We build shows to order for parks, museums and shopping malls, each for a single customer. We need a rover-style display robot: a planetary rover on wheels with a human-like upper body, a head, and two arms with hands, which performs on the spot.

1. **Motion.** The head turns at least 25° each way and nods upward at least 25°. Each arm swings at least 35° at the shoulder and 40° at the elbow. No sweep from end to end takes over 4 s. The hands carry nothing. The head has lights, and the robot has its own voice.
2. **Size.** At rest it stands 1.6 to 2.0 m high and passes a doorway 1.1 m wide and 2.0 m high.
3. **Moving it.** It weighs at most 110 kg. Two of our staff push it over paving and 10 mm door sills.
4. **Standing.** With its wheels chocked and its arms out, it takes a push of 150 N at 1.3 m height from any side without tipping.
5. **Supply.** Our control cabinet stands apart and gives one 24 V DC rail of at most 350 W, a serial line, and amplified sound for 8 ohm, 10 W. Two trailing cables end in our 40 mm round plugs: power with 2 pins, signal with 4.
6. **Stop.** The cabinet's stop button cuts the 24 V rail. No limb may then drop.
7. **People.** A fence keeps visitors off, but staff work beside it. Between hands and body there is finger room to ISO 13854 (25 mm). A hand presses on a person with at most 150 N, and gives way when pulled down, with the power off too.
8. **Weather.** It plays outdoors, in rain too, all day through the season.
9. **Service.** One technician reaches fuses and electronics with hand tools, without lifting or tipping the robot.
10. **Supply and price.** We need six a year, in each customer's colours. It is a middle-priced product: cost matters, but reliable shows matter more.

The designer's answer:

## What the show asks of each joint

The hands are empty, so the arms' own weight sets the drives. I estimate 3 kg for an upper arm, and 3.5 kg for a forearm with its motor and hand.

- Elbow, forearm level: 3.5 × 9.81 × 0.227 m = 7.8 N m.
- Shoulder, arm raised and forearm level: 9.81 × (3.5 × 0.50 + 3 × 0.13) = 21 N m.
- Nod: even if the whole 5 kg of crown and head hung 0.13 m ahead of the pin, 6.4 N m.
- Turn: only friction and inertia.

## Choices weighed

| Question | Taken | Loses, and why |
|---|---|---|
| Rolling over a 10 mm sill | 254 mm kart tyres: half the weight × 49/117 = 197 N at axle height | 100 mm castors: 471 × 30/40 = 353 N |
| Moving a limb | worm gearmotor, crank, link and rocker | motor straight on the joint: it must give the 21 N m itself, and a missed switch drives the arm past its end |
| Elbow motor | in the forearm's root; costs 0.48 kg × 9.81 × 0.080 m = 0.38 N m | in the torso: a belt run past the moving shoulder |
| Lowering the head | by its own weight, at most 6.4 / 0.27 = 24 N at the face | driven down: the motor adds about 60 N on a finger |
| Carrying the mast | 6 mm seat on two frame tubes, 33 MPa | 1.5 mm sheet over the same span: about 520 MPa |

## Through the door, and steady once inside

The wheels are twins on four fixed axles, with a 780 mm wheelbase and 846 mm over the tyres. The parked left hand reaches further out, so the whole robot is about 940 mm wide. Each wheel has its own bearings, so twins can turn at different speeds in a curve. The forks don't steer, so sharp turns scrub the tyres: on the spot, at a friction of 0.7, that takes 0.7 × 942 × 0.39 = 257 N m, or 330 N from a person at each end. Front forks that steer have to be worked out before release.

With both arms out, the centre of mass lies about 60 mm ahead of the middle (estimate). Tipping forward takes 96 × 9.81 × 0.33 = 311 N m, and the push gives 150 × 1.3 = 195 N m. Sideways, with the outer wheels 0.366 m out, it takes about 96 × 9.81 × 0.36 = 339 N m.

The legs are bent plates, 134 × 6 mm. A front leg takes about 400 N at 270 mm: 108 N m, or 134 MPa; uneven paving can double that to 268, still under S355's 355. A 4 mm plate would see 300 MPa and spring visibly, so 6 mm S355 it is.

A single 50 × 50 × 2 mast carries everything above the deck. Its weakest section is the lower wire hole: 167 N m gives about 37 MPa, and at the hole's edge at most three times that, 111 of S235's 235 MPa.

## Arms that cannot overrun

A crank turns on through both dead points, so its length sets the stroke and no end stop is needed. The worm has to hold the limb without power. Torques below are the least over the stroke.

| Axis | Crank / link / rocker, mm | Travel | Needs | Motor × linkage | Bearings |
|---|---|---|---|---|---|
| Shoulder | 18 / 58 / 52 | 40° | 21 N m | 10 × 2.7 = 27 N m | two 6004 |
| Elbow | 12 / 31 / 31 | 45° | 7.8 N m | 5 × 2.2 = 11 N m | two 6001 |
| Head turn | 15 / 48 / 30 | ±30° | friction | 3.5 × 1.8 = 6 N m | two 6002 |
| Head nod | 15 / 35 / 58 | 29.6° | under 6.4 N m | 3.5 × 3.4 = 12 N m | flanged bushes |

One stroke takes up to 2.6 s at the shoulders and 3.0 s elsewhere. The shoulder link sees about 21 / (0.052 × 0.81) = 500 N, or 6 MPa on an 8 × 10 mm bush. Pins are hardened stainless steel.

One inductive switch sees each crank parked, and poses between are timed. That saves encoders but makes poses less exact.

## An elbow that gives way

A self-locking worm can't be pushed back, so a pull on the hand would go straight into the gears. Each elbow rocker therefore sits in a slip clutch: two linings, 2,040 N of spring force, friction 0.3, mean radius 14 mm, so 2 × 0.3 × 2,040 × 0.014 = 17 N m. That is twice the forearm's weight torque. The cross pin behind it bears 11.24 kN × 6 mm = 67 N m.

The shoulders have no clutch, only current limits, and near a dead point the current shows little. Before release each shoulder needs a slip clutch too, between shaft and arm, as the rocker has no room for one, and a spring that carries most of the arm's weight: slip torque and leftover weight together may reach only 150 × 0.305 × sin 32° = 24 N m, and less when the elbow moves too or has slipped straighter. Both settings have to be worked out and tested.

## A head that only rests on its lever

The core turns on a hollow spindle. Hood, tray and lamps hang on a pin at the rear and lean on a lever's heel, so they can be lifted freely. A closed pan with an arc-shaped front keeps the drives covered while the head nods.

## Rain and wires

The deck is sealed round the mast. The floor hangs 1 mm below its tubes and has drains, and a drip cover roofs the electronics. Three steel conduits leave the deck behind the mast, each with one 5.2 mm cable in an 8 mm bore, for the head and the two elbows. Shoulder leads run inside the mast, and the head motors' leads through the spindle. Motors, switches and lamps have their own plugs.

At all current limits the motors draw 2 × (2.8 + 1.4 + 0.8) = 10 A, or 240 W.

## Pieces at six a year

Six a year pays for no dies or moulds, so nearly everything is sawn, laser cut, bent, rolled or turned, and then welded or screwed.

| Pieces | Material | Process |
|---|---|---|
| Body frame, mast, crown tubes | S235 tube | sawn, welded |
| Struts, legs, wheel forks, shoulder motor brackets | S355 plate | laser, bent |
| Cranks, links, rockers | S355 plate; the head's nod lever 6061 | laser, reamed |
| Shoulder shafts, clutch hubs | C45 | turned |
| Link pins, nod pin | stainless 420 | turned, hardened, ground |
| Bearing blocks | 6061 | milled |
| Arm tubes | 6061 | sawn |
| Panels, floor, tray, chest, hood, elbow cases | 5052 sheet | laser, bent or rolled |
| Edge trims | 6063 angle | sawn, grooved |
| Finger cores | ASA | printed |

Bought: gearmotors, bearings, wheels, bushes, disc springs, linings, switches, lamps, loudspeaker and plugs. Painted panels take each customer's colour.

## Building and servicing

Welded groups are painted first. The mast is bolted to its seat, then deck, panels and floor go on. Side frames and wheels follow, then the wired service tray, torso, shoulder drives, chest, arms, crown and head.

The tray is 292 mm wide and drops between inner tyres that stand 306 mm apart. Four screws release it, and slack in the cables lets it reach the ground. Each elbow has a hatch over its linkage and clutch.

## Check against the brief

| Need | Verdict |
|---|---|
| 1 Motion | met: ±30°, 29.6°, 40°, 45° against 25°, 25°, 35°, 40°; 3.0 s at most, of 4 s; two lamps and a loudspeaker |
| 2 Size | met: 1.79 m high of 1.6 to 2.0, about 0.94 m wide of 1.1, parked |
| 3 Moving | the pieces as drawn come to about 96 kg: to be weighed. The sill needs about 320 to 360 N at rail height: to be tested. Turning on the spot takes 330 N from each of two people, too much until the front forks steer |
| 4 Standing | met by calculation, 311 against 195 N m |
| 5 Supply | met: 240 W of 350 for the motors at their limits; plugs with 2 and 4 pins, loudspeaker 8 ohm, 10 W |
| 6 Stop | not shown yet in dry weather: the gearmotors' maker has to confirm that the worms lock themselves, the shoulder's at 21 / 2.7 = 7.8 N m on its shaft. Each elbow's clutch, while dry, holds 17 N m against 7.8 N m. Missed in rain: if wet linings fall below a friction of 0.3 × 7.8 / 17 = 0.14, the forearm drops. Before release each elbow case must be sealed, with the forearm tube that opens into it, and so must the clutch that each shoulder needs; the grip of all four is to be tested wet. The model doesn't have these seals yet, nor the shoulders' clutches and springs |
| 7 People | hands clear the front rail by about 28 mm at the narrowest, and press with about 75 N at the elbow's slip: both to be tested. Pulled down at the wrist, a level forearm gives way at (17 − 7.8) / 0.416 = 22 N, powered or not. The force limit is missed along the forearm, where the clutch can't slip: the shoulder can give 1.4 × 27 / (0.305 × sin 32°) = 234 N, and more near its crank's dead points |
| 8 Weather, wear | missed in rain until the clutches are sealed and their grip is tested wet, as under 6. The shoulder gearmotors, open to the rear, have no rain rating: they need one, or covers. A season's wear of gearmotors and bushes is to be worked out; all else is to be tested |
| 9 Service | met: four screws from below |
| 10 Price | not costed, quotes are still to be asked; no tooling |

Other weak spots:

- After a slip, the forearm is set back by hand; once the shoulders have clutches, so is the whole arm.
- The head stays up on whatever gets under its edge; a switch to report it isn't in the model yet.
- The crown's bars are no handles: about 110 N at a tip bends their 3 mm roots. Staff may grip them all the same, so they need 6 mm roots, good for 440 N.
- The head's turn rocker is held by one set screw, which may dent its flat if the drive is blocked; it needs a second one, on its own flat.

design.py (build123d, millimetres) builds the pieces and their assembly, and ends with product, the parts list, where each made piece names the folder of its shop programs. Its other words: bodies: what moves as one, the first standing still; joins: how the copies of a body hold; joints: a tree, each at 0 in the pose drawn; stops: copies that meet at the end of a range; loops: pins that close a linkage; rolls: how it runs on the floor; cables: drawn only; order: each copy with the way it comes from, and how far; show: about six seconds of the product at work; along: threaded on before the wire is fixed; yearly: how many are made in a year; spec: the ratings, loads, sizes and flows of such a product; drives: what moves each axis; tools: tool points with their payload. Part 1 of 5:

FILE: design.py
"""Rover-style animatronic display robot. It faces +y; its right side is +x."""
import math
from collections import namedtuple

from build123d import *


Tube = namedtuple("Tube", "w h wall r")
Motor = namedtuple("Motor", "length width height nose can can_l can_drop shaft out holes_x holes_y screw pin")
Drive = namedtuple("Drive", "crank link rocker centres hub motor turn plate bearing home home_shift lobe park_side")
X, Y, Z = Vector(1, 0, 0), Vector(0, 1, 0), Vector(0, 0, 1)
SIDES = (-1, 1)
LOW = (Align.CENTER, Align.CENTER, Align.MIN)
HIGH = (Align.CENTER, Align.CENTER, Align.MAX)

# Metric threads: pitch, clearance hole (ISO 273), and the heads of the standard screws
PITCH = {2.5: 0.45, 3: 0.5, 4: 0.7, 5: 0.8, 6: 1, 8: 1.25, 10: 1.5, 14: 2}
CLEAR = {2.5: 2.9, 3: 3.4, 4: 4.5, 5: 5.5, 6: 6.6, 8: 9, 10: 11}
BUTTON = {3: (5.7, 1.65, 2), 4: (7.6, 2.2, 2.5), 5: (9.5, 2.75, 3), 6: (10.5, 3.3, 4), 8: (14, 4.4, 5)}  # ISO 7380: head, height, key
CAP = {2.5: (4.5, 2.5, 2), 3: (5.5, 3, 2.5), 8: (13, 8, 6), 10: (16, 10, 8)}  # ISO 4762
SUNK = {4: (9, 2.5), 5: (11.2, 3)}  # ISO 10642: head, key
FLOAT = {4: (4.8, 8.5, 2.5), 5: (5.8, 11, 3)}  # a coarse clearance hole, and the flat counterbore for a button head: across, deep
NUT = {2.5: (5, 2), 3: (5.5, 2.4), 4: (7, 3.2), 8: (13, 6.8)}  # ISO 4032: across flats, height
LOCK_NUT = {5: (8, 4.7, 6.2), 8: (13, 6.8, 9.2), 10: (16, 8.4, 11.4), 14: (21, 12.8, 17)}  # ISO 7040: across flats, thread, height
BEARING = {6001: (12, 28, 8), 6002: (15, 32, 9), 6003: (17, 35, 10), 6004: (20, 42, 12), "F698": (8, 19, 6), "F6900": (10, 22, 6)}
FLANGED, BEARING_FLANGE = ("F698", "F6900"), 1.5  # the flange's height and thickness
E_CLIP, E_GROOVE, E_LAND = (6, 12, 0.7), 0.75, 1.15  # DIN 6799: groove, outside, thickness; the groove's width, and the pin's length beyond it
RIVET_HOLE, PANEL_HOLE = 3.4, 5  # the welded frame is drilled through the trims; the panels float between the two
RIVET_NUT_HOLE, RIVET_NUT_HEAD, CLINCH_HOLE, GLAND_HOLE, SOCKET_HOLE = 6, 1, 5.4, 20.2, 16.2  # M4 nuts for thin walls; M20 glands; M12 panel sockets
SLIP = 0.02  # a shaft is so much smaller where a reamed hub slides on
SEAT_FIT = 0.015  # a bearing's seat in aluminium is so much smaller (M7)
REAMED_FIT = 0.01  # and one in a steel plate, which an undersize reamer makes (K7)
WELD_GAP = 0.2
BEND_R = {5: 8, 6: 9, 8: 14}  # inner radii for thick plate; thinner sheet is bent at its own thickness
NEST = 0.3  # play on each side where a bent or sawn piece goes into another

# Body
BODY_W, BODY_L, BODY_Z, DECK_Z = 400, 770, 395, 685  # over the trims
PANEL_T = 1.5
TRIM, TRIM_T, TRIM_GROOVES, GROOVE_W, GROOVE_DEEP = 30, 1.5, (8, 24), 2, 0.4
RAIL = Tube(30, 30, 2, 3)
SKIN = PANEL_T + TRIM_T
FRAME_X, FRAME_Y = BODY_W / 2 - SKIN, BODY_L / 2 - SKIN
FRAME_LOW, FRAME_TOP = BODY_Z + TRIM_T, DECK_Z - SKIN
RAIL_X, RAIL_Y = FRAME_X - RAIL.w / 2, FRAME_Y - RAIL.w / 2
RAIL_LOW, RAIL_TOP = FRAME_LOW + RAIL.h / 2, FRAME_TOP - RAIL.h / 2
CROSS_L = 712
LONG_L, SHORT_L = 2 * (FRAME_Y - RAIL.w), 2 * (FRAME_X - RAIL.w)
POST_L = FRAME_TOP - RAIL.h - FRAME_LOW
POST_Z = FRAME_LOW + POST_L / 2
LONG_RIVETS, END_RIVETS, POST_RIVETS, DECK_RIVETS = (-300, 0, 300), (-120, 120), (-55, 55), (-60, 60)
TOP_TRIM_L, LOW_TRIM_L, END_TRIM_L = LONG_L - 1, BODY_L - 2 * TRIM - 1, BODY_W - 2 * TRIM - 1
CORNER_TRIM_L = POST_L + TRIM_T - 0.5
CORNER_TRIM_Z = BODY_Z + CORNER_TRIM_L / 2
CAP_FLANGE = 32
END_PLATE_T, END_PLATE_W, END_PLATE_H, END_SCREW_Z = 3, 40, 54, (605, 640)
MAST_Y = 30
SEAT_BEARER, SEAT_T, SEAT_WINDOW = 85, 6, 60
BEARER_Y = (-300, MAST_Y - SEAT_BEARER, MAST_Y + SEAT_BEARER, 300)
FLOOR_SCREW_X, SERVICE_SCREW_X = 153, 100
SEAT_Z = FRAME_LOW + RAIL.h
FLOOR_Z = FRAME_LOW - RIVET_NUT_HEAD  # the floor hangs on the heads of its rivet nuts, so rain runs out all round
CONDUIT_AT, CONDUIT_D, BUNDLE_D = (-55, -80), 10, 22
DECK_GROMMET, SMALL_GROMMET, GROMMET_PANEL = (30, CONDUIT_D, 37), (16, 12, 21), 2  # hole, bore, flange
GROMMET_RING, GROMMET_LIP, MAST_GAP, SEAL_BEAD = 6.5, 1.5, 1, 3  # the deck's grommet has a bore for each conduit; sealant closes the gap round the mast
CLIP_W, CLIP_T, CLIP_LINER, CLIP_REACH = 12, 0.8, 1.5, {5: 12, 10: 13, 22: 19}  # P-clips; reach: from the cable's middle to the screw
MAST_CLIP_Z, NECK_CLIP_AT = 530, (-32, 1318)

# The service tray and what stands on it, under a window in the floor between the two rear bearers
SERVICE_W, SERVICE_LAP, SERVICE_Z = 292, 3, FLOOR_Z - PANEL_T  # it drops to the ground between the inner tyres, which leave 306
SERVICE_Y, SERVICE_L = sum(BEARER_Y[:2]) / 2, BEARER_Y[1] - BEARER_Y[0] + RAIL.w
SERVICE_SCREWS = [(s * SERVICE_SCREW_X, y) for s in SIDES for y in BEARER_Y[:2]]
BOARD, BOARD_T, BOARD_AT, STANDOFF = (180, 120), 1.6, (49, -210), 10
BOARD_HOLES = [(x, y) for x in (-85, -33, 33, 85) for y in (-55, 55)]
BOARD_FEET = [(BOARD_AT[0] + x, BOARD_AT[1] + y) for x, y in BOARD_HOLES]
CHANNELS = ("left shoulder", "right shoulder", "left elbow", "right elbow", "head turn", "head nod", "lamps")
CHANNEL_X = [-66 + 22 * k for k in range(len(CHANNELS))]  # a keyed header for each, along the front edge
HEADER_ROW, INLET_X, INLET_Y = 45, -84, (-5, -37)
BOARD_POST = (BOARD_AT[0] + INLET_X, BOARD_AT[1] + INLET_Y[0] + 10)  # bears the screwdriver's push on the supply terminal
LEAD_CLIPS, LEAD_CLIP_Y = ((10, CHANNELS[:2]), (10, CHANNELS[2:4]), (5, CHANNELS[4:])), -107  # size, and the channels whose cables it grips
GLAND_AT, DRAIN, DRAIN_AT, SERVICE_DRAIN = ((-122, -100), (-82, -100)), 8, ((0, MAST_Y), (-150, 80), (150, 80)), (125, -100)
STRIP_AT, STRIP_POLES, STRIP_PITCH, STRIP_HOLES, STRIP_H, STRIP_SPACER = (-95, -160), 6, 8, 32, 6.4, (6, 2.7, 8)
SPEAKER_AT, SPEAKER_W, SPEAKER_DEEP, SPEAKER_CUT, SPEAKER_PITCH, SPEAKER_HOLE, SPEAKER_RIM = (-95, -236), 78, 34, 73, 63, 4, 0.8
SPEAKER_TRAY, SPEAKER_MAG, SPEAKER_MAG_T, SPEAKER_MAG_ID, SPEAKER_PLATE = 20, 50, 8, 22, 3
RING_W, RING_T, GRILLE_SLOT, GRILLE_PITCH, GRILLE_SLOTS = 88, 5, 4, 8, 8
ROOF_W, ROOF_H, ROOF_T, ROOF_Y, ROOF_FLANGE = 300, 58, 1, (-282, -132), 14
ROOF_SCREWS = [(s * (ROOF_W + ROOF_FLANGE + ROOF_T) / 2, sum(ROOF_Y) / 2 + k * 55) for s in SIDES for k in SIDES]

# Side frames and wheels
LEG_X, LEG_W, LEG_T, LEG_R, LEG_SLOPE, LEG_BOLTS = 288, 134, 6, 8, 5, (-48, 48)
AXLE_Y = 390
HANGER, HANGER_L = Tube(30, 60, 2, 3), 136
SLEEVE_D = 14  # welded through a tube, where a bolt would crush it
HANGER_Z = FRAME_TOP - RAIL.h - HANGER.h / 2
STRUT_T, STRUT_R, STRUT_KNEE, STRUT_TOP, STRUT_BOLT_Z = 4, 5, 612, 648, 632
HUB_TUBE, HUB_Y, HUB_Z, HUB_HALF, HUB_BOLT_UP = Tube(40, 40, 3, 5), 92, 412, 120, 10
HUB_CHEEK_T, HUB_CHEEK_H, HUB_ARCH = 4, 60, ((70, -30), (15, 8))
ANKLE = 35
LEG_Z = HUB_Z - HUB_TUBE.h / 2 - LEG_T / 2
LEG_END = AXLE_Y + ANKLE / 2 + LEG_T / 2
LEG_KNEE = LEG_Z - (LEG_END - HUB_HALF) * math.tan(math.radians(LEG_SLOPE))
ANKLE_Z = round(LEG_KNEE - (LEG_R + LEG_T / 2) * math.tan(math.radians(45 - LEG_SLOPE / 2)) + LEG_R - ANKLE / 2 - 0.2, 1)
FORK_T, FORK_W, FORK_DROP = 5, 48, 38
FORK_HALF = LEG_W / 2 + FORK_T + NEST
STEM_D, STEM_WALL = 30, 3
KING_D, KING_PLAY, KING_L, KING_SPIGOT = STEM_D - 2 * STEM_WALL, 0.06, 33, 15  # the king pin's seat in the ankle block, and its spigot in the stem
KING_COLLAR = FORK_DROP - FORK_T - ANKLE / 2
TYRE_R, TYRE_W, RIM_SEAT, RIM_FLANGE, RIM_W = 127, 114, 127, 140, 100  # 10 x 4.50-5 on a 5 inch rim
STEM_L = ANKLE_Z - FORK_DROP - TYRE_R
TWIN, RIM_HUB, VALVE_AT = 78, (-30, 20), 46
AXLE_D, AXLE_THREAD, AXLE_RELIEF, AXLE_END = 20, 14, 3, 118
AXLE_SHOULDER, AXLE_SEAT = TWIN + RIM_HUB[0], TWIN + RIM_HUB[1] - 1
WHEEL_SPACER = (22, 17.5, RIM_HUB[1] - RIM_HUB[0] - 2 * BEARING[6003][2])  # outside, bore, length

# Mast and torso
MAST, FOOT, FOOT_T, FOOT_HOLES = Tube(50, 50, 2, 4), 140, 6, 100
MAST_Z, MAST_WIRE_Z, MAST_WIRE_HOLE = SEAT_Z + SEAT_T + FOOT_T, (490, 1125), SMALL_GROMMET[0]
TORSO_Z, TORSO_T, TORSO_W, TORSO_Y = 1335, 5, 300, (-55, 72)
STRIP_T, STRIP_W, STRIP_Z, STRIP_STEP = 4, 280, (1312, 1344), (80, 1323)  # its ends step up over the shoulders' guards
SOCKET, SOCKET_L, SOCKET_BOLT_Z = Tube(55, 55, 2, 4), 81, (1268, 1298)
NECK, NECK_TOP, NECK_SCREW_Z = Tube(40, 40, 2, 3), 1468, (1402, 1430)
CHEST_T, CHEST_TOP, CHEST_W, CHEST_TAPER, CHEST_CORNER = 3, 1352, 288, 5, 40
LIP, LIP_R, LIP_SCREWS, LIP_SCREW_Z = 26, 4, (-100, 100), 1331
CHEST_CURVE = [(-53, 52), 4, (-40, 310), 4, (-20, 80), 42]  # (turn, inner radius) and flats, from the top down
CHEST_FLAT_Y, CHEST_RIM, PAD_AT, PAD = 52, 22, (70, 35), (20, 9)
STAY_T, STAY_W, STAY_FOOT, STAY_SCREW = 3, 24, 28, 12

# Drives: a worm gearmotor, a crank, a link and a rocker to each axis
SHOULDER_MOTOR = Motor(82, 58, 38, 27, 45, 62, 24, 10, 18, (20, -45), 22, 5, 4)
ELBOW_MOTOR = Motor(58, 40, 33, 18, 36, 57, 19, 8, 18, (13, -35), 15, 4, 3)
HEAD_MOTOR = Motor(58, 40, 33, 18, 31.5, 52, 16.5, 8, 16, (13, -35), 15, 4, 3)
# bearing: carries the crank in the plate; home: the switch's direction from the crank's axis, where the parked crank or its lobe points
SHOULDER = Drive(18, 58, 52, 80, 12, SHOULDER_MOTOR, 0, 6, "F6900", 90, 0, 45, 1)
ELBOW = Drive(12, 31, 31, 42, 10, ELBOW_MOTOR, 180, 6, "F698", -70, -2, None, -1)
TURN = Drive(15, 48, 30, 55, 10, HEAD_MOTOR, -28, 4, None, -132, 0, None, -1)
NOD = Drive(15, 35, 58, 66, 10, HEAD_MOTOR, 165, 4, None, -41, 0, None, 1)
LEVER_T, LEVER_TIP, LOBE_L, LOBE_TIP, LINK_T, LINK_END, LEAD_IN = 10, 7.5, 26, 4, 8, 8, 0.6
CRANK_GAP, ROCKER_GAP, LINK_FLOAT, CRANK_PIN_L = 2, 4.5, 0.5, 20  # crank and rocker over the plate; the link over the rocker
# Each link carries its two pins, and crank and rocker the bushes, so the link's force acts in their plane.
LINK_PIN, PIN_PRESS, PIN_PLAY = 8, 0.03, 0.03
LINK_BUSH, NOD_BUSH = (8, 10, 10), (8, 10, 5.5, 15, 1)  # bore, outside, length, flange, its thickness
END_PLAY = 0.15
SWITCH, SWITCH_HOLES, SWITCH_GAP = (24, 8, 8), 14, 1

# Shoulders; lengths outward are counted from the swivel
SWIVEL_X, SHOULDER_Y, SHOULDER_Z = 134, 42, 1276
AIM, RAISED, BENT = {-1: 14, 1: 3}, {-1: 23, 1: 19}, 32  # each drive's aim; shoulders and elbows parked, with more than a finger's room (ISO 13854) over the front rail
PARK = 0.4  # a parked limb stands so far short of its crank's dead point
SWIVEL_BOLT, SWIVEL_PIN, AIM_PIN = 18, 6, (26, 10)  # the second pin stands behind and inboard of the first
BLOCK_W, BLOCK_T, BLOCK_LOW, BLOCK_LIP = 64, 36, 32, 2
BLOCK_TOP = TORSO_Z - SHOULDER_Z
BRACKET_SCREWS, CAP_SCREW, CAP_T, CAP_H, CAP_HOLE = (18, 40), 27, 2, 50, 36
MOTOR_FACE, BRACKET_END = -52, BLOCK_T / 2
ROCKER_HUB, ROCKER_PIN = 17, 6
GUARD_T, GUARD_ROOM, GUARD_SLANT, GUARD_TOP, GUARD_GAP, GUARD_SHAFT = 1.5, 33, 30, BLOCK_TOP - 4, 0.5, 20  # room round the crank's axis, and round the shoulder's
GUARD_FACE, GUARD_SCREWS, GUARD_LAP = -MOTOR_FACE - BLOCK_T / 2 - GUARD_T, (10, 70), 3
BRACKET_FRONT_TOP, BRACKET_WIRE_AT = 48, (56, -40)
ROCKER_MID = MOTOR_FACE + SHOULDER.plate + ROCKER_GAP + LEVER_T / 2
COLLAR_D, HUB_IN, HUB_T, HUB_H = 26, 26, 20, 70
BLOCK_SPACER = (25, 20.5, BLOCK_T - BLOCK_LIP - 2 * BEARING[6004][2])
ROCKER_SPACER = (25, 20.5, BLOCK_LIP - BLOCK_T / 2 - ROCKER_MID - LEVER_T / 2 - 2 * END_PLAY)
HOUSING_IN, HOUSING_R, HOUSING_D, CHEEK_T, WRAP_T, WRAP_TURN = 24, 45, 120, 2.5, 1.5, 125
HOUSING_INSIDE = HOUSING_D - 2 * CHEEK_T
HOUSING_BOLT, PIVOT, FLOOR_L = 23, 118, 68
SADDLE_T, SADDLE_W, SADDLE_DROP, SPREAD_PIN, SPREAD_PIN_AT = 8, 50, 38, 5, 17

# Arms and hands
ARM, SPREAD, UPPER_ARM, FOREARM = Tube(50, 50, 2, 3), 11, 305, 416
LUG_T, LUG_W, LUG_H, LUG_SCREW, LUG_SCREW_UP = 5, 38, 30, 13, 17
ELBOW_T, ELBOW_GAP, ELBOW_R, ELBOW_WEB = 6, 131, 36, 46
ELBOW_OUT = PIVOT + (UPPER_ARM - ELBOW_WEB) * math.tan(math.radians(SPREAD))
UPPER_L = (UPPER_ARM - ELBOW_WEB) / math.cos(math.radians(SPREAD)) - SADDLE_DROP
LUG_SHIFT = LUG_H / 2 * math.tan(math.radians(SPREAD))
ELBOW_CAP_D, ELBOW_CAP_T, ELBOW_CAP_SCREWS = 50, 6, 17
ELBOW_PIN_HALF, ELBOW_HUB, ELBOW_CROSS_PIN = ELBOW_GAP / 2 + ELBOW_T, 17, 4
CASE_W, CASE_T, CASE_FRONT, CASE_R, CASE_DROP = 124, 3, 68, 36, 3
YOKE_T, YOKE_H, YOKE_EAR, YOKE_WINDOW = 4, 18, (11, 55), (46, 42)
YOKE_SOCKET, YOKE_PLUG_LEAN = (-42, 8), 30  # the right elbow's socket lies under the case, out of the fork's sweep, and its plug leans inward
COVER_T, COVER_SCREW_Z, COVER_SEAM = 1.5, (-55, -19), 0.5  # the seam lies under the fork, and is so many degrees wide
BOSS_D, BOSS_PILOT, BOSS_L, BOSS_LIP, BOSS_SCREW = 50, 33, 10, 2, 21
SHIM_FLANGE, SHIM_D, SHIM_BORE, SHIM_PRESS, SHIM_T = 17, 15, 12.1, 0.04, ELBOW_GAP / 2 - CASE_W / 2 - NEST
ELBOW_FACE = ARM.w / 2 - ARM.wall - ELBOW.plate
MOTOR_PLATE, MOTOR_PLATE_SCREWS = (23, 168, 20.5), [(x, y) for x in (92, 160) for y in (-12, 12)]
WRIST_T, WRIST_SCREWS, WRIST_HOLE = 6, 30, 23
HAND_T, HAND_W, HAND_FLANGE, HAND_SOCKET, HAND_SEAM, FOREARM_HOLE = 2, 158, 30, (55, 25), (0.8, 0.3), (6, 275)
PALM_W, PALM_H, PALM_L, PALM_T = 152, 140, 122, 1.5
FINGER_X, FINGER_ROOT, THUMB_ROOT, THUMB_SLANT = 50, 20, (20, 32), 10
FINGER_W, FINGER_LINK_T, FINGER_SCREWS, FINGER_BEND, FINGER_BEND_R, FINGER_CURL, KNUCKLE_AT = 30, 6, (0, 70), 103, 8, 10, 24
FINGER_L, FINGER_T, FINGER_TIP, KNUCKLE_D, KNUCKLE_T = 122, 12, 4.5, 36, 5
FINGER_SKIN, FINGER_WALL, FINGER_HOLLOW, FINGER_PIN, FINGER_PIN_AT = 1, 4, (22, 96), 4, -10

# Slip clutch in each elbow: two nested disc springs squeeze the rocker between two linings with 2040 N, and it slips at 17 N m.
# That is twice what the forearm's weight asks and a quarter of what the cross pin bears; the hand then presses on the front rail with 75 N.
CLUTCH_THREAD, CLUTCH_PITCH, CLUTCH_SEAT, CLUTCH_PLAY, CLUTCH_FLATS, CLUTCH_FLANGE, CLUTCH_TAIL = 20, 1, 22, 0.04, 18, 4, (17.5, 7)  # tail: across, and its length each side of the cross pin
LINING, PRESSURE_RING, RING_PLAY = (34, 22.2, 1.5), (40, 4), 0.2  # outside, bore, thickness; outside, thickness
DISC, DISCS, DISC_CONE, DISC_SQUEEZE = (40, 20.4, 1), 2, 1.3, 0.97  # DIN 2093 C 40: outside, bore, thickness; its cone when free, and so much less when fitted
SLIP_RANGE = {-1: (-5.95, 63.4), 1: (-6.75, 63.4)}  # from the parked pose: down until the hand lies against the front rail, up until the cover meets the fork

# Crown; the head's lengths are counted from the mast's axis
STUB_W, STUB_T, STUB_L = 35, 8, 78
SPIDER, SPIDER_T, BAR_ROOT = 44, 3, 23
BAR_D, BAR_WALL, BAR_L, BAR_LEAN, BARS = 40, 1.5, 191, 31, 4
NECK_POST_D, NECK_POST_WALL, NECK_POST_TOP, POST_WIRE_Z, WIRE_BUSH_HOLE = 22, 2, 1630, 1495, 10
POST_FOOT = NECK_TOP + SPIDER_T

# Head. Its core, a plate with both drives in a pan, only turns; hood, tray and lamps nod round the core as one.
HEAD_Z, HEAD_PLATE_T, HEAD_PLATE_W, HEAD_PLATE_Y, HEAD_PLATE_HOLE = 1676, 4, 95, (-122, 74), 26
HEAD_WIRE_AT, PAN_WIRE_AT, TRAY_WIRE_Y, TIE_MOUNTS = (40, -104), (38, 50), 92, (58, (-75, 0, 75))  # each lamp's lead crosses to the hood at the nod's axis
HEAD_HUB_D, HEAD_HUB_L, HEAD_HUB_LIP, HEAD_HUB_SCREW = 50, 34, 2, 20.5
TURN_POST_L, TURN_POSTS = 25, ((-20, 67), (41, 69), (41.5, -26))  # the turn motor stands on three standoffs, over its linkage
TURN_PLATE = ((-26, 74), (-26, 60), (-8, 26), (2, 8), (36, 4), (36, -32), (47, -32), (47, 74))
TURN_FACE = HEAD_Z + HEAD_PLATE_T + TURN_POST_L + TURN.plate
SPINDLE_BORE, SPINDLE_SPIGOT, SPINDLE_COLLAR, SPINDLE_SHOULDER, SPINDLE_FLAT, SPINDLE_FLAT_W, TURN_HUB = 9, 12, 8, 19, 1, 6, 13
SPINDLE_SEAT = HEAD_Z - HEAD_HUB_L + HEAD_HUB_LIP - NECK_POST_TOP
SPINDLE_ROCKER = TURN_FACE - TURN.plate - ROCKER_GAP - LEVER_T / 2 - NECK_POST_TOP
SPINDLE_TOP = SPINDLE_ROCKER + LEVER_T / 2 + 1.5
LINER_L = SPINDLE_SPIGOT + SPINDLE_TOP + 4
HEAD_SPACER = (19, 15.5, HEAD_HUB_L - HEAD_HUB_LIP - 2 * BEARING[6002][2])
HEAD_COLLAR = (19, 15.5, NECK_POST_TOP + SPINDLE_ROCKER - LEVER_T / 2 - HEAD_Z)
TURN_LINE, NOD_LINE, SET_SCREW_TURN = 72, 15, -70  # directions of the cranks from their axes, and of the set screw from the turn rocker
TRAY_W, TRAY_Y, TRAY_Z, TRAY_H, TRAY_T, TRAY_LIP, TRAY_SCREW = 106, (-136, 150), 1640, 39, 2, 13, (61, (-95, 105))
PAN_T, PAN_R, PAN_GAP, PAN_FLAT, PAN_DRAIN = 1.5, 202, 1.5, 4, (6, -100)  # its front is an arc about the nod's axis, so the gap to the tray stays narrow
PAN_W, PAN_Z = TRAY_W - 2 * (TRAY_T + PAN_GAP), HEAD_Z - HEAD_HUB_L - PAN_T
PAN_TOPS, CHEEK_TOPS, CHEEK_RISE = (1677, 1742), (1674, 1739), (-62, 53)  # rear and front; the cheeks rise along the tray's edge at full nod
HOOD_FRAME_T, HOOD_FRAME_FRONT = 4, 15
LAMP_T, LAMP_H, LAMP_WING, LAMP_FOOT, LAMP_SWEEP, LAMP_AT, LAMP_HOLE, LAMP_RIVET = 3, 35, 70, 128, 42, 42, 16.2, (134, 9)
NOD_PIVOT, NOD_FACE, NOD_BOSS, NOD_HEEL = (-121, 1698), -NOD.plate - ROCKER_GAP - LEVER_T / 2, 9, (1730, 1746)
NOD_FOOT, NOD_FOOT_Y, NOD_FOOT_SCREW, NOD_TOP = 36, (-95, -17), (-34, (-85, -30)), 1738
HINGE_T, TRUNNION_W, TRUNNION_Y, HINGE_SCREW, HOOD_YOKE_H = 3, 64, (-120, -98), 20, 20
HOOD_YOKE_W = TRUNNION_W + 2 * (NEST + NOD_BUSH[4] + HINGE_T)
HOOD_T, HOOD_Y, HOOD_Z, HOOD_END_T = 1.5, (-138, 150), TRAY_Z + TRAY_H + HOOD_FRAME_T, 3
HOOD_CURVE = [6, (46, 128), 2, (80, 30), 2, (46, 128), 6]  # from one lower edge over the ridge
HOOD_LEAN = 4
EYE_AF, EYE_L, EYE_T, EYE_Z = 76, 38, 1.5, 1748
CABLE_PLUGS, PLUG_D, PLUG_L = ((816, -250), (872, -250)), 40, 70

# Keyed connectors: M12 (IEC 61076-2-101), and a miniature pair for small leads
M12_D, M12_L, M12_REACH, M12_TURN, M12_ARM, M12_CABLE = 15, 38, 8.5, 16, 26, 6
PANEL_SOCKET, MINI_D, MINI_L = (20, 4, 15), 8, 18  # flange, its thickness, length behind the panel
TIE_MOUNT, TIE_D, TIE_T = (12.5, 3.2), 2.5, 1  # square, high; a cable tie's width and thickness
ON_CAN, TIED_PLUGS = (HEAD_MOTOR.can + MINI_D) / 2, {"turn": (0,), "nod": (-12, 12)}  # plugs on the head motors' cans: how far from the axis, and at what angles


# ---------------------------------------------------------------- sketch and feature helpers
def polar(r, degrees):
    return Vector(r * math.cos(math.radians(degrees)), r * math.sin(math.radians(degrees)))


def spot(at=(0, 0, 0), z=Z, x=None):
    """A place whose own z axis points along z."""
    z = Vector(z)
    return Location(Plane(origin=Vector(at), x_dir=Vector(x) if x else Y if abs(z.X) > 0.9 else X - z * z.X / z.dot(z), z_dir=z))


def on(normal, *points):
    return [spot(p, normal) for p in points]


def walk(start, heading, moves, t, side=0):
    """The legs of a bent strip, on its middle (side 0) or on its left or right face (1, -1): (from, via, to, heading at the end).
    A move is a straight length or (turn to the left, inner radius)."""
    here, legs = Vector(start), []
    for move in moves:
        shift = polar(side * t / 2, heading + 90)
        if isinstance(move, tuple):
            turn, r = move[0], math.copysign(move[1] + t / 2, move[0])
            centre = here + polar(r, heading + 90)
            legs.append((*(centre + polar(r - side * t / 2, heading - 90 + turn * k / 2) for k in range(3)), heading + turn))
            heading += turn
            here = centre + polar(r, heading - 90)
        else:
            legs.append((here + shift, None, here + shift + polar(move, heading), heading))
            here += polar(move, heading)
    return legs


def edges_of(legs):
    return [Edge.make_line(a, b) if via is None else Edge.make_three_point_arc(a, via, b) for a, via, b, _ in legs]


def strip(start, heading, moves, t):
    """The section of a bent sheet."""
    left, right = (walk(start, heading, moves, t, side) for side in (1, -1))
    return Face(Wire([*edges_of(left), Edge.make_line(left[-1][2], right[-1][2]), *edges_of(right)[::-1], Edge.make_line(right[0][0], left[0][0])]))


def folded(corners, t, r):
    """The section of a bent sheet, from the corners of its middle line."""
    runs = [Vector(b) - Vector(a) for a, b in zip(corners, corners[1:])]
    headings = [math.degrees(math.atan2(v.Y, v.X)) for v in runs]
    turns = [(b - a + 180) % 360 - 180 for a, b in zip(headings, headings[1:])]
    setback = [0, *((r + t / 2) * math.tan(math.radians(abs(turn) / 2)) for turn in turns), 0]
    moves = [m for k, v in enumerate(runs) for m in (v.length - setback[k] - setback[k + 1], *[(turn, r) for turn in turns[k:k + 1]])]
    return strip(corners[0], headings[0], moves, t)


def channel(width, height, t):
    """A U that stands on y = 0, with outer sizes."""
    x = (width - t) / 2
    return folded([(-x, height), (-x, t / 2), (x, t / 2), (x, height)], t, BEND_R.get(t, t))


def tube_section(tube):
    with BuildSketch() as section:
        RectangleRounded(tube.w, tube.h, tube.r)
        RectangleRounded(tube.w - 2 * tube.wall, tube.h - 2 * tube.wall, tube.r - tube.wall, mode=Mode.SUBTRACT)
    return section.sketch


def lever_outline(length, hub, tip):
    """Two circles and their tangents."""
    a, end = math.degrees(math.acos((hub - tip) / length)), Vector(length, 0)
    with BuildSketch() as outline:
        with BuildLine():
            ThreePointArc(polar(hub, a), (-hub, 0), polar(hub, -a))
            Line(polar(hub, -a), end + polar(tip, -a))
            ThreePointArc(end + polar(tip, -a), (length + tip, 0), end + polar(tip, a))
            Line(end + polar(tip, a), polar(hub, a))
        make_face()
    return outline.sketch


def outline(points):
    return Face(Wire.make_polygon([Vector(p) for p in points]))


def turned(profile, mode=Mode.ADD):
    """Revolves (radius, z) corners about z."""
    revolve(Plane.XZ * outline(profile), Axis.Z, mode=mode)


def wall(a, b, height, t, wider=0.0):
    """Folds a wall up from the edge a to b of a floor that lies on z = 0, to the left of that edge. wider closes the corners."""
    edge = Vector(b) - Vector(a)
    out = edge.cross(Z).normalized()
    plane = Plane(origin=Vector(a) + edge / 2, x_dir=out, z_dir=out.cross(Z))
    extrude(plane * strip((0, t / 2), 0, [(90, t)], t), edge.length / 2, both=True)
    extrude(plane * strip((1.5 * t, 2 * t), 90, [height - 2 * t], t), edge.length / 2 + wider, both=True)


def holes(spots, d, depth):
    with Locations(*spots):
        Cylinder(d / 2, depth, align=HIGH, mode=Mode.SUBTRACT)


def core(m):
    return round((m - PITCH[m]) * 10 + 0.1) / 10


def blind_threads(spots, m, depth):
    holes(spots, m, depth)
    holes(spots, core(m), depth + 2.5 * PITCH[m])


def sunk_holes(spots, m, depth):
    holes(spots, CLEAR[m], depth)
    with Locations(*spots):
        Cone(CLEAR[m] / 2, SUNK[m][0] / 2, (SUNK[m][0] - CLEAR[m]) / 2, align=HIGH, mode=Mode.SUBTRACT)


def key_socket(top, af, depth):
    extrude(Plane.XY.offset(top) * outline([polar(af / math.sqrt(3), 60 * k) for k in range(6)]), -depth, mode=Mode.SUBTRACT)


def grid(dx, dy, z=0.0, at=(0, 0)):
    return [(at[0] + i * dx / 2, at[1] + j * dy / 2, z) for i in SIDES for j in SIDES]


def ring_of(r, count, z=0.0, start=0):
    return [polar(r, start + 360 * k / count) + Z * z for k in range(count)]


# ---------------------------------------------------------------- geometry of the drives
# A drive's frame: z along the gearmotor's shaft from its mounting face, the rocker's axis at the origin, the crank's on +x.
def corner(a, b, opposite):
    return math.degrees(math.acos((a * a + b * b - opposite * opposite) / (2 * a * b)))


def swing(drive):
    """The rocker's angle from the line of centres at both dead points."""
    return [corner(drive.rocker, drive.centres, drive.link + k * drive.crank) for k in SIDES]


def least_ratio(drive):
    """Crank turn per rocker turn where the rocker runs fastest, on either stroke."""
    pins = [Vector(drive.centres, 0) + polar(drive.crank, a) for a in range(361)]
    angles = [math.degrees(math.atan2(p.Y, p.X)) + corner(drive.rocker, p.length, drive.link) for p in pins]
    return 1 / max(abs(b - a) for a, b in zip(angles, angles[1:]))


def crank_pose(drive, rocker_angle, hand):
    """The crank's angle and the places of both link pins; hand is the side of the x axis on which the rocker lies.
    A crank has two places for each of its rocker's: park_side picks one."""
    tip, centre = polar(drive.rocker, hand * rocker_angle), Vector(drive.centres, 0)
    angle = math.degrees(math.atan2(tip.Y, tip.X - centre.X)) - hand * drive.park_side * corner(drive.crank, (tip - centre).length, drive.link)
    return angle, centre + polar(drive.crank, angle), tip


def motor_place(drive):
    return Pos(drive.centres, 0, 0) * Rot(0, 0, drive.turn)


def motor_screws(drive):
    return [motor_place(drive) * Pos(x, k * drive.motor.holes_y, drive.plate) for x in drive.motor.holes_x for k in SIDES]


def rocker_level(drive):
    return drive.plate + ROCKER_GAP + LEVER_T / 2


def switch_offset(drive):
    return (LOBE_L + LOBE_TIP if drive.lobe else drive.crank + LEVER_TIP) + SWITCH_GAP + SWITCH[1] / 2


def switch_place(drive, hand):
    """Its y axis points at the crank."""
    return Pos(drive.centres, 0, drive.plate) * Rot(0, 0, hand * drive.home) * Pos(switch_offset(drive), hand * drive.home_shift, 0) * Rot(0, 0, 90)


def switch_screws(drive, hand):
    return [switch_place(drive, hand) * Pos(k * SWITCH_HOLES / 2, 0, 0) for k in SIDES]


def switch_ear(drive, hand):
    """Carries the plate on under its home switch."""
    with BuildSketch() as ear:
        RectangleRounded(SWITCH[0], switch_offset(drive), 2, align=(Align.CENTER, Align.MIN))
    return switch_place(drive, hand) * Pos(0, -SWITCH[1] / 2, -drive.plate) * ear.sketch


def crank_seat(drive):
    return round(BEARING[drive.bearing][1] - REAMED_FIT, 2)


def motor_holes(drive, hand, frame=Location()):
    """The holes that a plate needs for its gearmotor, its crank's bearing and its home switch."""
    holes([frame * motor_place(drive) * Pos(0, 0, drive.plate)], crank_seat(drive) if drive.bearing else drive.motor.shaft + 6, drive.plate)
    screws = [frame * s for s in motor_screws(drive)]
    if drive.bearing:  # it alone locates the gearmotor, which floats on its screws until they are tight
        hole, bore, deep = FLOAT[drive.motor.screw]
        holes(screws, hole, drive.plate)
        holes(screws, bore, deep)
    else:
        sunk_holes(screws, drive.motor.screw, drive.plate)
    holes([frame * s for s in switch_screws(drive, hand)], 3, drive.plate)


ROCKER_UP = swing(SHOULDER)[1] - PARK  # the parked shoulder's rocker stands so far above the level
ELBOW_LAG = swing(ELBOW)[0] + PARK - BENT  # the elbow's rocker points so far behind the upper arm's line
TURN_MID = sum(swing(TURN)) / 2
NOD_REST = swing(NOD)[0] + PARK
ELBOW_FRAME = spot((ELBOW_FACE, 0, 0), X, -Z)
TURN_FRAME = spot((0, 0, TURN_FACE), -Z, polar(1, TURN_LINE))
NOD_FRAME = spot((NOD_FACE, *NOD_PIVOT), X, (0, *tuple(polar(1, NOD_LINE))[:2]))
ELBOW_ROCKER_X = ELBOW_FACE + rocker_level(ELBOW)


# ---------------------------------------------------------------- body
def make_cross_rail():
    with BuildPart() as rail:
        extrude(tube_section(RAIL), CROSS_L / 2, both=True)
        holes(on(X, *[(RAIL.w / 2, 0, z) for z in END_RIVETS]), RIVET_HOLE, RAIL.wall)
        holes(on(Y, *[(0, RAIL.h / 2, z) for z in DECK_RIVETS]), RIVET_HOLE, RAIL.wall)
    return rail.part


def frame_tube(length, stations, d=RIVET_HOLE, faces=(X,)):
    with BuildPart() as rail:
        extrude(tube_section(RAIL), length / 2, both=True)
        for face in faces:
            holes(on(face, *[face * RAIL.w / 2 + Z * z for z in stations]), d, RAIL.wall)
    return rail.part


def make_long_rail():
    return frame_tube(LONG_L, LONG_RIVETS)


def make_end_rail():
    return frame_tube(SHORT_L, END_RIVETS)


def make_corner_post():
    return frame_tube(POST_L, POST_RIVETS, faces=(X, Y))


def make_bearer():
    """The inner holes of the two front ones stay open, as drains."""
    return frame_tube(SHORT_L, [s * x for s in SIDES for x in (FLOOR_SCREW_X, SERVICE_SCREW_X)], RIVET_NUT_HOLE)


def make_mast_seat():
    with BuildPart() as seat:
        with BuildSketch():
            RectangleRounded(FOOT + 10, 2 * SEAT_BEARER + 10, 5)
            Circle(SEAT_WINDOW / 2, mode=Mode.SUBTRACT)
            with GridLocations(FOOT_HOLES, FOOT_HOLES, 2, 2):
                Circle(CLEAR[10] / 2, mode=Mode.SUBTRACT)
        extrude(amount=SEAT_T)
    return seat.part


def make_hanger():
    with BuildPart() as hanger:
        extrude(tube_section(HANGER), HANGER_L / 2, both=True)
        holes(on(X, *[(HANGER.w / 2, STRUT_BOLT_Z - HANGER_Z, z) for z in LEG_BOLTS]), SLEEVE_D + WELD_GAP / 2, HANGER.w)
    return hanger.part


def make_hanger_sleeve():
    return spacer(SLEEVE_D, CLEAR[8], HANGER.w)


def make_rail_end():
    top, w, n = DECK_Z + 1 - RAIL_TOP, END_PLATE_W / 2, HANGER.w / 2
    step, low = top - END_PLATE_H, -RAIL.h / 2 - HANGER.h
    with BuildPart() as plate:
        with BuildSketch() as face:
            Polygon((-n, low), (n, low), (n, step), (w, step), (w, top), (-w, top), (-w, step), (-n, step), align=None)
            fillet(face.vertices(), 2)
        extrude(amount=END_PLATE_T / 2, both=True)
        holes(on(Z, *[(0, z - RAIL_TOP, END_PLATE_T / 2) for z in END_SCREW_Z]), 4, END_PLATE_T)  # tapped M4; screws shut these vents after welding
    return plate.part


def make_side_panel():
    with BuildPart() as panel:
        with BuildSketch():
            with Locations((0, (FRAME_LOW + FRAME_TOP) / 2)):
                Rectangle(2 * FRAME_Y, FRAME_TOP - FRAME_LOW)
            with Locations(*[(s * RAIL_Y, RAIL_TOP) for s in SIDES]):
                Rectangle(RAIL.w + 1, RAIL.h + 1, mode=Mode.SUBTRACT)  # for the cross rails
            with Locations(*[(y, z) for y in LONG_RIVETS for z in (RAIL_LOW, RAIL_TOP)], *[(s * RAIL_Y, POST_Z + z) for s in SIDES for z in POST_RIVETS]):
                Circle(PANEL_HOLE / 2, mode=Mode.SUBTRACT)
        extrude(amount=PANEL_T)
    return panel.part


def make_end_panel():
    with BuildPart() as panel:
        with BuildSketch():
            with Locations((0, (FRAME_LOW + FRAME_TOP) / 2)):
                Rectangle(2 * (FRAME_X + PANEL_T - NEST), FRAME_TOP - FRAME_LOW)
            with Locations(*[(x, z) for x in END_RIVETS for z in (RAIL_LOW, RAIL_TOP)], *[(s * RAIL_X, POST_Z + z) for s in SIDES for z in POST_RIVETS]):
                Circle(PANEL_HOLE / 2, mode=Mode.SUBTRACT)
        extrude(amount=PANEL_T)
    return panel.part


def make_deck():
    with BuildPart() as deck:
        with BuildSketch():
            Rectangle(2 * (FRAME_X + PANEL_T), 2 * FRAME_Y)
            with Locations((0, MAST_Y)):
                RectangleRounded(MAST.w + 2 * MAST_GAP, MAST.h + 2 * MAST_GAP, MAST.r + MAST_GAP, mode=Mode.SUBTRACT)
            with Locations(CONDUIT_AT):
                Circle(DECK_GROMMET[0] / 2, mode=Mode.SUBTRACT)
            with Locations(*[(x, s * RAIL_Y) for x in DECK_RIVETS for s in SIDES]):
                Circle(PANEL_HOLE / 2, mode=Mode.SUBTRACT)
        extrude(amount=PANEL_T)
    return deck.part


def make_floor():
    with BuildPart() as floor:
        with BuildSketch():
            RectangleRounded(END_TRIM_L - 1, LOW_TRIM_L - 1, 3)
            with Locations((0, SERVICE_Y)):
                RectangleRounded(SERVICE_W - 2 * SERVICE_LAP, SERVICE_L - 2 * RAIL.w, 3, mode=Mode.SUBTRACT)
            for d, points in ((CLEAR[4], [(s * FLOOR_SCREW_X, y) for s in SIDES for y in BEARER_Y] + SERVICE_SCREWS), (CLEAR[3], ROOF_SCREWS), (DRAIN, DRAIN_AT)):
                with Locations(*points):
                    Circle(d / 2, mode=Mode.SUBTRACT)
        extrude(amount=PANEL_T)
    return floor.part


def lead_clips():
    """Each P-clip's size, its channels, and the place of its screw; its loop lies in front of their headers."""
    return [(d, names, Vector(BOARD_AT[0] + sum(CHANNEL_X[CHANNELS.index(name)] for name in names) / len(names) + CLIP_REACH[d], LEAD_CLIP_Y)) for d, names in LEAD_CLIPS]


def make_service_tray():
    """Four screws let it down, with the fuses, plugs and terminals open on top."""
    with BuildPart() as tray:
        with BuildSketch():
            with Locations((0, SERVICE_Y)):
                RectangleRounded(SERVICE_W, SERVICE_L, 5)
            for d, points in ((CLEAR[4], SERVICE_SCREWS),
                              (CLEAR[3], [*BOARD_FEET, BOARD_POST, *grid(SPEAKER_PITCH, SPEAKER_PITCH, at=SPEAKER_AT)]),
                              (CLEAR[2.5], [(STRIP_AT[0] + s * STRIP_HOLES / 2, STRIP_AT[1]) for s in SIDES]),
                              (CLINCH_HOLE, [at for _, _, at in lead_clips()]),
                              (GLAND_HOLE, GLAND_AT),
                              (DRAIN, [SERVICE_DRAIN])):
                with Locations(*points):
                    Circle(d / 2, mode=Mode.SUBTRACT)
            for y in [(k - (GRILLE_SLOTS - 1) / 2) * GRILLE_PITCH for k in range(GRILLE_SLOTS)]:  # the loudspeaker's grille
                with Locations((SPEAKER_AT[0], SPEAKER_AT[1] + y)):
                    SlotOverall(round(math.sqrt(SPEAKER_CUT ** 2 - 4 * y * y)), GRILLE_SLOT, mode=Mode.SUBTRACT)
        extrude(amount=PANEL_T)
    return tray.part


def make_speaker_ring():
    """Lifts the loudspeaker off the tray, and keeps water from it."""
    with BuildPart() as ring:
        with BuildSketch():
            RectangleRounded(RING_W, RING_W, 10)
            Circle(SPEAKER_W / 2, mode=Mode.SUBTRACT)
            with GridLocations(SPEAKER_PITCH, SPEAKER_PITCH, 2, 2):
                Circle(SPEAKER_HOLE / 2, mode=Mode.SUBTRACT)
        extrude(amount=RING_T)
    return ring.part


def make_drip_cover():
    """A roof over the board, the terminal strip and the loudspeaker. It stays on the floor when they come down."""
    x, t = (ROOF_W - ROOF_T) / 2, ROOF_T
    half = [(x, ROOF_H - t / 2), (x, t / 2), (ROOF_W / 2 + ROOF_FLANGE, t / 2)]
    with BuildPart() as cover:
        extrude(Plane.XZ.offset(-sum(ROOF_Y) / 2) * folded([*[(-x, z) for x, z in half[::-1]], *half], t, t), (ROOF_Y[1] - ROOF_Y[0]) / 2, both=True)
        holes(on(Z, *[(*p, t) for p in ROOF_SCREWS]), CLEAR[3], t)
    return cover.part


def trim_corners():
    """The section of the fluted edge trim, with its corner at the origin."""
    leg = [p for g in TRIM_GROOVES for p in ((g - GROOVE_W / 2, 0), (g, GROOVE_DEEP), (g + GROOVE_W / 2, 0))] + [(TRIM, 0), (TRIM, TRIM_T)]
    return [(0, 0), *leg, (TRIM_T, TRIM_T), *[(y, x) for x, y in leg[::-1]]]


def trim(length, inset, stations, both_legs=False):
    with BuildPart() as angle:
        extrude(outline(trim_corners()), length / 2, both=True)
        holes(on(-Y, *[(inset, 0, z) for z in stations]), RIVET_HOLE, TRIM_T)
        if both_legs:
            holes(on(-X, *[(0, inset, z) for z in stations]), RIVET_HOLE, TRIM_T)
    return angle.part


def make_top_trim():
    return trim(TOP_TRIM_L, DECK_Z - RAIL_TOP, LONG_RIVETS)


def make_low_trim():
    return trim(LOW_TRIM_L, RAIL_LOW - BODY_Z, LONG_RIVETS)


def make_end_trim():
    return trim(END_TRIM_L, RAIL_LOW - BODY_Z, END_RIVETS)


def make_corner_trim():
    return trim(CORNER_TRIM_L, BODY_W / 2 - RAIL_X, [POST_Z + z - CORNER_TRIM_Z for z in POST_RIVETS], both_legs=True)


def make_rail_cap():
    """Clads a cross rail; its inner flange is left only where the rail stands out from the body."""
    out, inner = RAIL.w / 2 + SKIN, -RAIL.w / 2 - TRIM_T
    with BuildPart() as cap:
        extrude(Plane.YZ * folded([(out - TRIM_T / 2, out - CAP_FLANGE), (out - TRIM_T / 2, out - TRIM_T / 2), (inner + TRIM_T / 2, out - TRIM_T / 2), (inner + TRIM_T / 2, out - CAP_FLANGE)], TRIM_T, TRIM_T), CROSS_L / 2 - 1, both=True)
        with Locations((0, inner, 0)):
            Box(BODY_W + 2, 4 * TRIM_T, 2 * CAP_FLANGE, mode=Mode.SUBTRACT)
        holes(on(Y, *[(x, out, 0) for x in END_RIVETS]), RIVET_HOLE, TRIM_T)
        holes(on(Z, *[(x, 0, out) for x in DECK_RIVETS]), RIVET_HOLE, TRIM_T)
    return cap.part


def make_driver_board():
    with BuildPart() as board:
        with BuildSketch():
            Rectangle(*BOARD)
            with Locations(*BOARD_HOLES):
                Circle(3.2 / 2, mode=Mode.SUBTRACT)
        extrude(amount=BOARD_T)
    return board.part


# ---------------------------------------------------------------- side frames and wheels
def make_strut():
    y, low = RAIL_Y - HANGER.w / 2 - STRUT_T / 2, HUB_Z + HUB_TUBE.h / 2 + STRUT_T / 2
    with BuildPart() as strut:
        extrude(Plane.YZ * folded([(-y, STRUT_TOP), (-y, STRUT_KNEE), (-HUB_HALF, low), (HUB_HALF, low), (y, STRUT_KNEE), (y, STRUT_TOP)], STRUT_T, STRUT_R), LEG_W / 2, both=True)
        for s in SIDES:
            holes(on(Y * s, *[(x, s * (y + STRUT_T / 2), STRUT_BOLT_Z) for x in LEG_BOLTS]), CLEAR[8], STRUT_T)
    return strut.part


def make_leg():
    with BuildPart() as leg:
        extrude(Plane.YZ * folded([(HUB_Y - HUB_TUBE.w / 2, LEG_Z), (HUB_HALF, LEG_Z), (LEG_END, LEG_KNEE), (LEG_END, ANKLE_Z - ANKLE / 2)], LEG_T, LEG_R), LEG_W / 2, both=True)
        holes(on(Y, *[(x, LEG_END + LEG_T / 2, ANKLE_Z) for x in LEG_BOLTS]), CLEAR[8], LEG_T)
    return leg.part


def make_hub_tube():
    with BuildPart() as tube:
        extrude(tube_section(HUB_TUBE), LEG_W / 2, both=True)
    return tube.part


def make_hub_cheek():
    h = HUB_CHEEK_H / 2
    half = [*HUB_ARCH[::-1], (HUB_HALF, -h), (HUB_HALF, h)]
    with BuildPart() as cheek:
        with BuildSketch() as face:
            Polygon(*half, *[(-x, y) for x, y in half[::-1]], align=None)
            fillet(face.vertices(), 10)
            with Locations(*[(s * HUB_Y, HUB_BOLT_UP) for s in SIDES]):
                Circle(CLEAR[8] / 2, mode=Mode.SUBTRACT)
        extrude(amount=HUB_CHEEK_T)
    return cheek.part


def make_ankle_block():
    with BuildPart() as block:
        with BuildSketch():
            RectangleRounded(ANKLE, ANKLE, LEG_R)
        extrude(amount=LEG_W / 2, both=True)
        blind_threads(on(X, *[(ANKLE / 2, 0, z) for z in LEG_BOLTS]), 8, 10.5)
        for s in SIDES:
            blind_threads(on(Z * s, (0, 0, s * LEG_W / 2)), 8, 13)
        holes(on(Y, (0, ANKLE / 2, 0)), KING_D, ANKLE)
    return block.part

def fork(width, depth, drop, t):
    """A U whose legs end round about the x axis."""
    with BuildPart() as u:
        extrude(Plane.XZ * Pos(0, -drop) * channel(width, drop + depth / 2, t), depth / 2, both=True)
        with BuildSketch(Plane.YZ):
            Circle(depth / 2)
            Rectangle(depth, drop, align=(Align.CENTER, Align.MAX))
        extrude(amount=width / 2, both=True, mode=Mode.INTERSECT)
    return u.part


def make_wheel_fork():
    with BuildPart() as u:
        add(fork(2 * FORK_HALF, FORK_W, FORK_DROP, FORK_T))
        holes(on(X, (FORK_HALF, 0, 0)), CLEAR[8], 2 * FORK_HALF)
        holes(on(-Z, (0, 0, -FORK_DROP)), KING_D, FORK_T)
    return u.part


def king_pin_profile():
    """From the spigot's end to the top; the collar stands on z = 0."""
    spigot, seat, top = KING_D / 2 - WELD_GAP, (KING_D - KING_PLAY) / 2, KING_COLLAR + KING_L
    return [(spigot - 1, -KING_SPIGOT), (spigot, 1 - KING_SPIGOT), (spigot, 0), (STEM_D / 2, 0), (STEM_D / 2, KING_COLLAR), (seat, KING_COLLAR), (seat, top - 1), (seat - 1, top)]


def make_king_pin():
    """Carries the stem on through the fork's back and into the ankle block, which stands on its collar. The fork only keeps it from turning and dropping out."""
    profile = king_pin_profile()
    with BuildPart() as pin:
        turned([(0, profile[0][1]), *profile, (0, profile[-1][1])])
    return pin.part


def make_stem():
    with BuildPart() as stem:
        Cylinder(STEM_D / 2, STEM_L, align=LOW)
        Hole(STEM_D / 2 - STEM_WALL)
        holes(on(X, (STEM_D, 0, 0)), AXLE_D + WELD_GAP, 2 * STEM_D)  # the saddle for the axle
    return stem.part


def axle_profile():
    """One half, from the middle outward."""
    seat, thread = BEARING[6003][0] / 2, AXLE_THREAD / 2
    return [(AXLE_D / 2, AXLE_SHOULDER), (seat, AXLE_SHOULDER), (seat, AXLE_SEAT - 1), (seat - 1, AXLE_SEAT),
            (thread - 1.5, AXLE_SEAT), (thread - 1.5, AXLE_SEAT + AXLE_RELIEF), (thread, AXLE_SEAT + AXLE_RELIEF), (thread, AXLE_END - 1.5), (thread - 1.5, AXLE_END)]


def make_axle():
    half = [*axle_profile(), (0, AXLE_END)]
    with BuildPart() as axle:
        turned([*[(r, -z) for r, z in half[::-1]], *half])
    return axle.part


def spacer(outside, bore, length):
    with BuildPart() as ring:
        Cylinder(outside / 2, length, align=LOW)
        Hole(bore / 2)
    return ring.part


def make_wheel_spacer():
    return spacer(*WHEEL_SPACER)


# ---------------------------------------------------------------- mast and torso
def make_mast():
    with BuildPart() as mast:
        extrude(tube_section(MAST), TORSO_Z - MAST_Z)
        holes(on(-Y, *[(0, -MAST.h / 2, z - MAST_Z) for z in MAST_WIRE_Z]), MAST_WIRE_HOLE, MAST.wall)
        holes(on(-Y, *[(0, -MAST.h / 2, z - MAST_Z) for z in SOCKET_BOLT_Z]), SLEEVE_D + WELD_GAP / 2, MAST.h)
        holes(on(-X, (-MAST.w / 2, 0, MAST_CLIP_Z - MAST_Z)), RIVET_NUT_HOLE, MAST.wall)
        holes(on(X, *[(MAST.w / 2, s * STAY_SCREW, STAY_Z - MAST_Z) for s in SIDES]), RIVET_NUT_HOLE, MAST.wall)
    return mast.part


def make_mast_insert():  # plug-welded at both ends and dressed flush
    with BuildPart() as insert:
        Cylinder(SLEEVE_D / 2, MAST.h, align=HIGH)
        blind_threads([Location()], 8, 18)
    return insert.part


def make_mast_foot():
    with BuildPart() as foot:
        with BuildSketch():
            RectangleRounded(FOOT, FOOT, 10)
            Circle(5, mode=Mode.SUBTRACT)  # drain
            with GridLocations(FOOT_HOLES, FOOT_HOLES, 2, 2):
                Circle(CLEAR[10] / 2, mode=Mode.SUBTRACT)
        extrude(amount=FOOT_T)
    return foot.part


def aim_pins(side):
    return on(Z, (0, 0, 0), (-side * AIM_PIN[1], -AIM_PIN[0], 0))


def make_torso_plate():
    with BuildPart() as plate:
        with BuildSketch() as face:
            with Locations((0, sum(TORSO_Y) / 2)):
                Rectangle(TORSO_W, TORSO_Y[1] - TORSO_Y[0])
            for s in SIDES:  # it ends with each bearing block, and is cut back behind it, so that no edge lies in the way of a shoulder's housing
                side, rear, far = s * BLOCK_T / 2, -BLOCK_W / 2 - 4, TORSO_W / 2
                cut = outline([(side, far), (side, rear), (-side, rear), (-side, -far), (s * far, -far), (s * far, far)][::s])
                add(Pos(s * SWIVEL_X, SHOULDER_Y) * Rot(0, 0, AIM[s]) * cut, mode=Mode.SUBTRACT)
            fillet(face.vertices(), 3)
            with Locations((0, MAST_Y)):
                Circle(5, mode=Mode.SUBTRACT)  # vent
        extrude(amount=TORSO_T)
        for s in SIDES:  # two pins aim each drive, and two screws hold it
            top = Pos(s * SWIVEL_X, SHOULDER_Y, TORSO_T) * Rot(0, 0, AIM[s])
            holes([top * at for at in aim_pins(s)], SWIVEL_PIN, TORSO_T)
            holes([top * Pos(0, k * SWIVEL_BOLT, 0) for k in SIDES], CLEAR[8], TORSO_T)
    return plate.part


def make_torso_strip():
    half = [(STRIP_STEP[0], STRIP_Z[0]), STRIP_STEP, (STRIP_W / 2, STRIP_STEP[1]), (STRIP_W / 2, STRIP_Z[1])]
    with BuildPart() as band:
        with BuildSketch() as face:
            Polygon(*half, *[(-x, z) for x, z in half[::-1]], align=None)
            fillet(face.vertices(), 3)
        extrude(amount=STRIP_T)
        holes(on(Z, *[(x, LIP_SCREW_Z, STRIP_T) for x in LIP_SCREWS], (*NECK_CLIP_AT, STRIP_T)), 4, STRIP_T)  # tapped M4
    return band.part


def make_mast_socket():
    with BuildPart() as socket:
        extrude(tube_section(SOCKET), SOCKET_L)
        holes(on(-Y, *[(0, -SOCKET.h / 2, z - TORSO_Z + SOCKET_L) for z in SOCKET_BOLT_Z]), CLEAR[8], SOCKET.wall)
    return socket.part


def make_neck_tube():
    foot = TORSO_Z + TORSO_T
    with BuildPart() as neck:
        extrude(tube_section(NECK), NECK_TOP - foot)
        holes(on(Y, *[(0, NECK.h / 2, z - foot) for z in NECK_SCREW_Z]), CLEAR[6], NECK.wall)
    return neck.part


LIP_Y = TORSO_Y[0] - STRIP_T - CHEST_T / 2
CHEST_PATH = ((LIP_Y, CHEST_TOP - LIP), 90, [LIP - LIP_R - CHEST_T, (-90, LIP_R), CHEST_FLAT_Y - LIP_Y - LIP_R - CHEST_T / 2, *CHEST_CURVE], CHEST_T)
*_, BELLY_END, BELLY_HEADING = walk(*CHEST_PATH, -1)[5]
BELLY = BELLY_END + polar(CHEST_CURVE[2][1], BELLY_HEADING - 90) + X * CHEST_CURVE[2][1]  # the foremost point inside the shell
STAY_X, STAY_Y, STAY_Z = MAST.w / 2 + RIVET_NUT_HEAD, BELLY.X - PAD[1] - 0.1, round(BELLY.Y)


def make_chest_shell():
    _, _, hem, heading = walk(*CHEST_PATH)[-1]
    half = CHEST_W / 2 - (CHEST_TOP - hem.Y) * math.tan(math.radians(CHEST_TAPER))
    normal = polar(1, heading + 90)
    with BuildPart() as shell:
        extrude(Plane.YZ * strip(*CHEST_PATH), CHEST_W / 2, both=True)
        extrude(Plane.XZ * outline([(-CHEST_W / 2, CHEST_TOP + 1), (-CHEST_W / 2, CHEST_TOP - LIP - 2), (-half, hem.Y - 1), (half, hem.Y - 1), (CHEST_W / 2, CHEST_TOP - LIP - 2), (CHEST_W / 2, CHEST_TOP + 1)]), CHEST_W, both=True, mode=Mode.INTERSECT)
        with BuildSketch(Plane(origin=(0, hem.X, hem.Y), x_dir=-X, z_dir=(0, normal.X, normal.Y))):  # the two lower corners
            with Locations((0, CHEST_CORNER / 2 - 3)):
                Rectangle(CHEST_W, CHEST_CORNER + 6)
            with Locations((0, CHEST_CORNER - 1)):
                RectangleRounded(2 * half + 8, 2 * CHEST_CORNER + 2, CHEST_CORNER, mode=Mode.SUBTRACT)
        extrude(amount=20, both=True, mode=Mode.SUBTRACT)
        with BuildSketch(Plane.XY.offset(CHEST_TOP)):
            with Locations((0, MAST_Y)):
                RectangleRounded(NECK.w + 1, NECK.h + 1, NECK.r)
        extrude(amount=-CHEST_T, mode=Mode.SUBTRACT)
        holes(on(-Y, *[(x, LIP_Y - CHEST_T / 2, LIP_SCREW_Z) for x in LIP_SCREWS]), CLEAR[4], CHEST_T)
    return shell.part


def make_chest_rim():
    """A crescent that closes each side of the shell's long curve."""
    start, heading, moves, t = CHEST_PATH
    curve = walk(start, heading, moves, t, -1 - WELD_GAP / 2 / t)[5][:3]
    top, middle, low = [Vector(p.X, CHEST_TOP + (p.Y - CHEST_TOP) / math.cos(math.radians(CHEST_TAPER))) for p in curve]
    inward = (low - top).cross(Z).normalized()
    with BuildPart() as rim:
        with BuildSketch():
            with BuildLine():
                ThreePointArc(top, middle, low)
                Line(low, low - X * (CHEST_RIM - 4))
                ThreePointArc(low - X * (CHEST_RIM - 4), middle + inward * CHEST_RIM, top + inward * 4)
                Line(top + inward * 4, top)
            make_face()
        extrude(amount=CHEST_T / 2, both=True)
    return rim.part


def make_chest_stay():
    """Props the shell's lower end off the mast."""
    x, y = STAY_X + STAY_T / 2, STAY_Y - STAY_T / 2
    with BuildPart() as stay:
        extrude(folded([(x, MAST_Y - 2 * STAY_SCREW), (x, y), (STAY_X + STAY_FOOT, y)], STAY_T, STAY_T), STAY_W / 2, both=True)
        holes(on(X, *[(STAY_X + STAY_T, MAST_Y + s * STAY_SCREW, 0) for s in SIDES]), CLEAR[4], STAY_T)
    return stay.part


# ---------------------------------------------------------------- shoulder drive
def cap_screws():
    return on(Z, *[(s * CAP_SCREW, 0, BLOCK_T / 2) for s in SIDES])
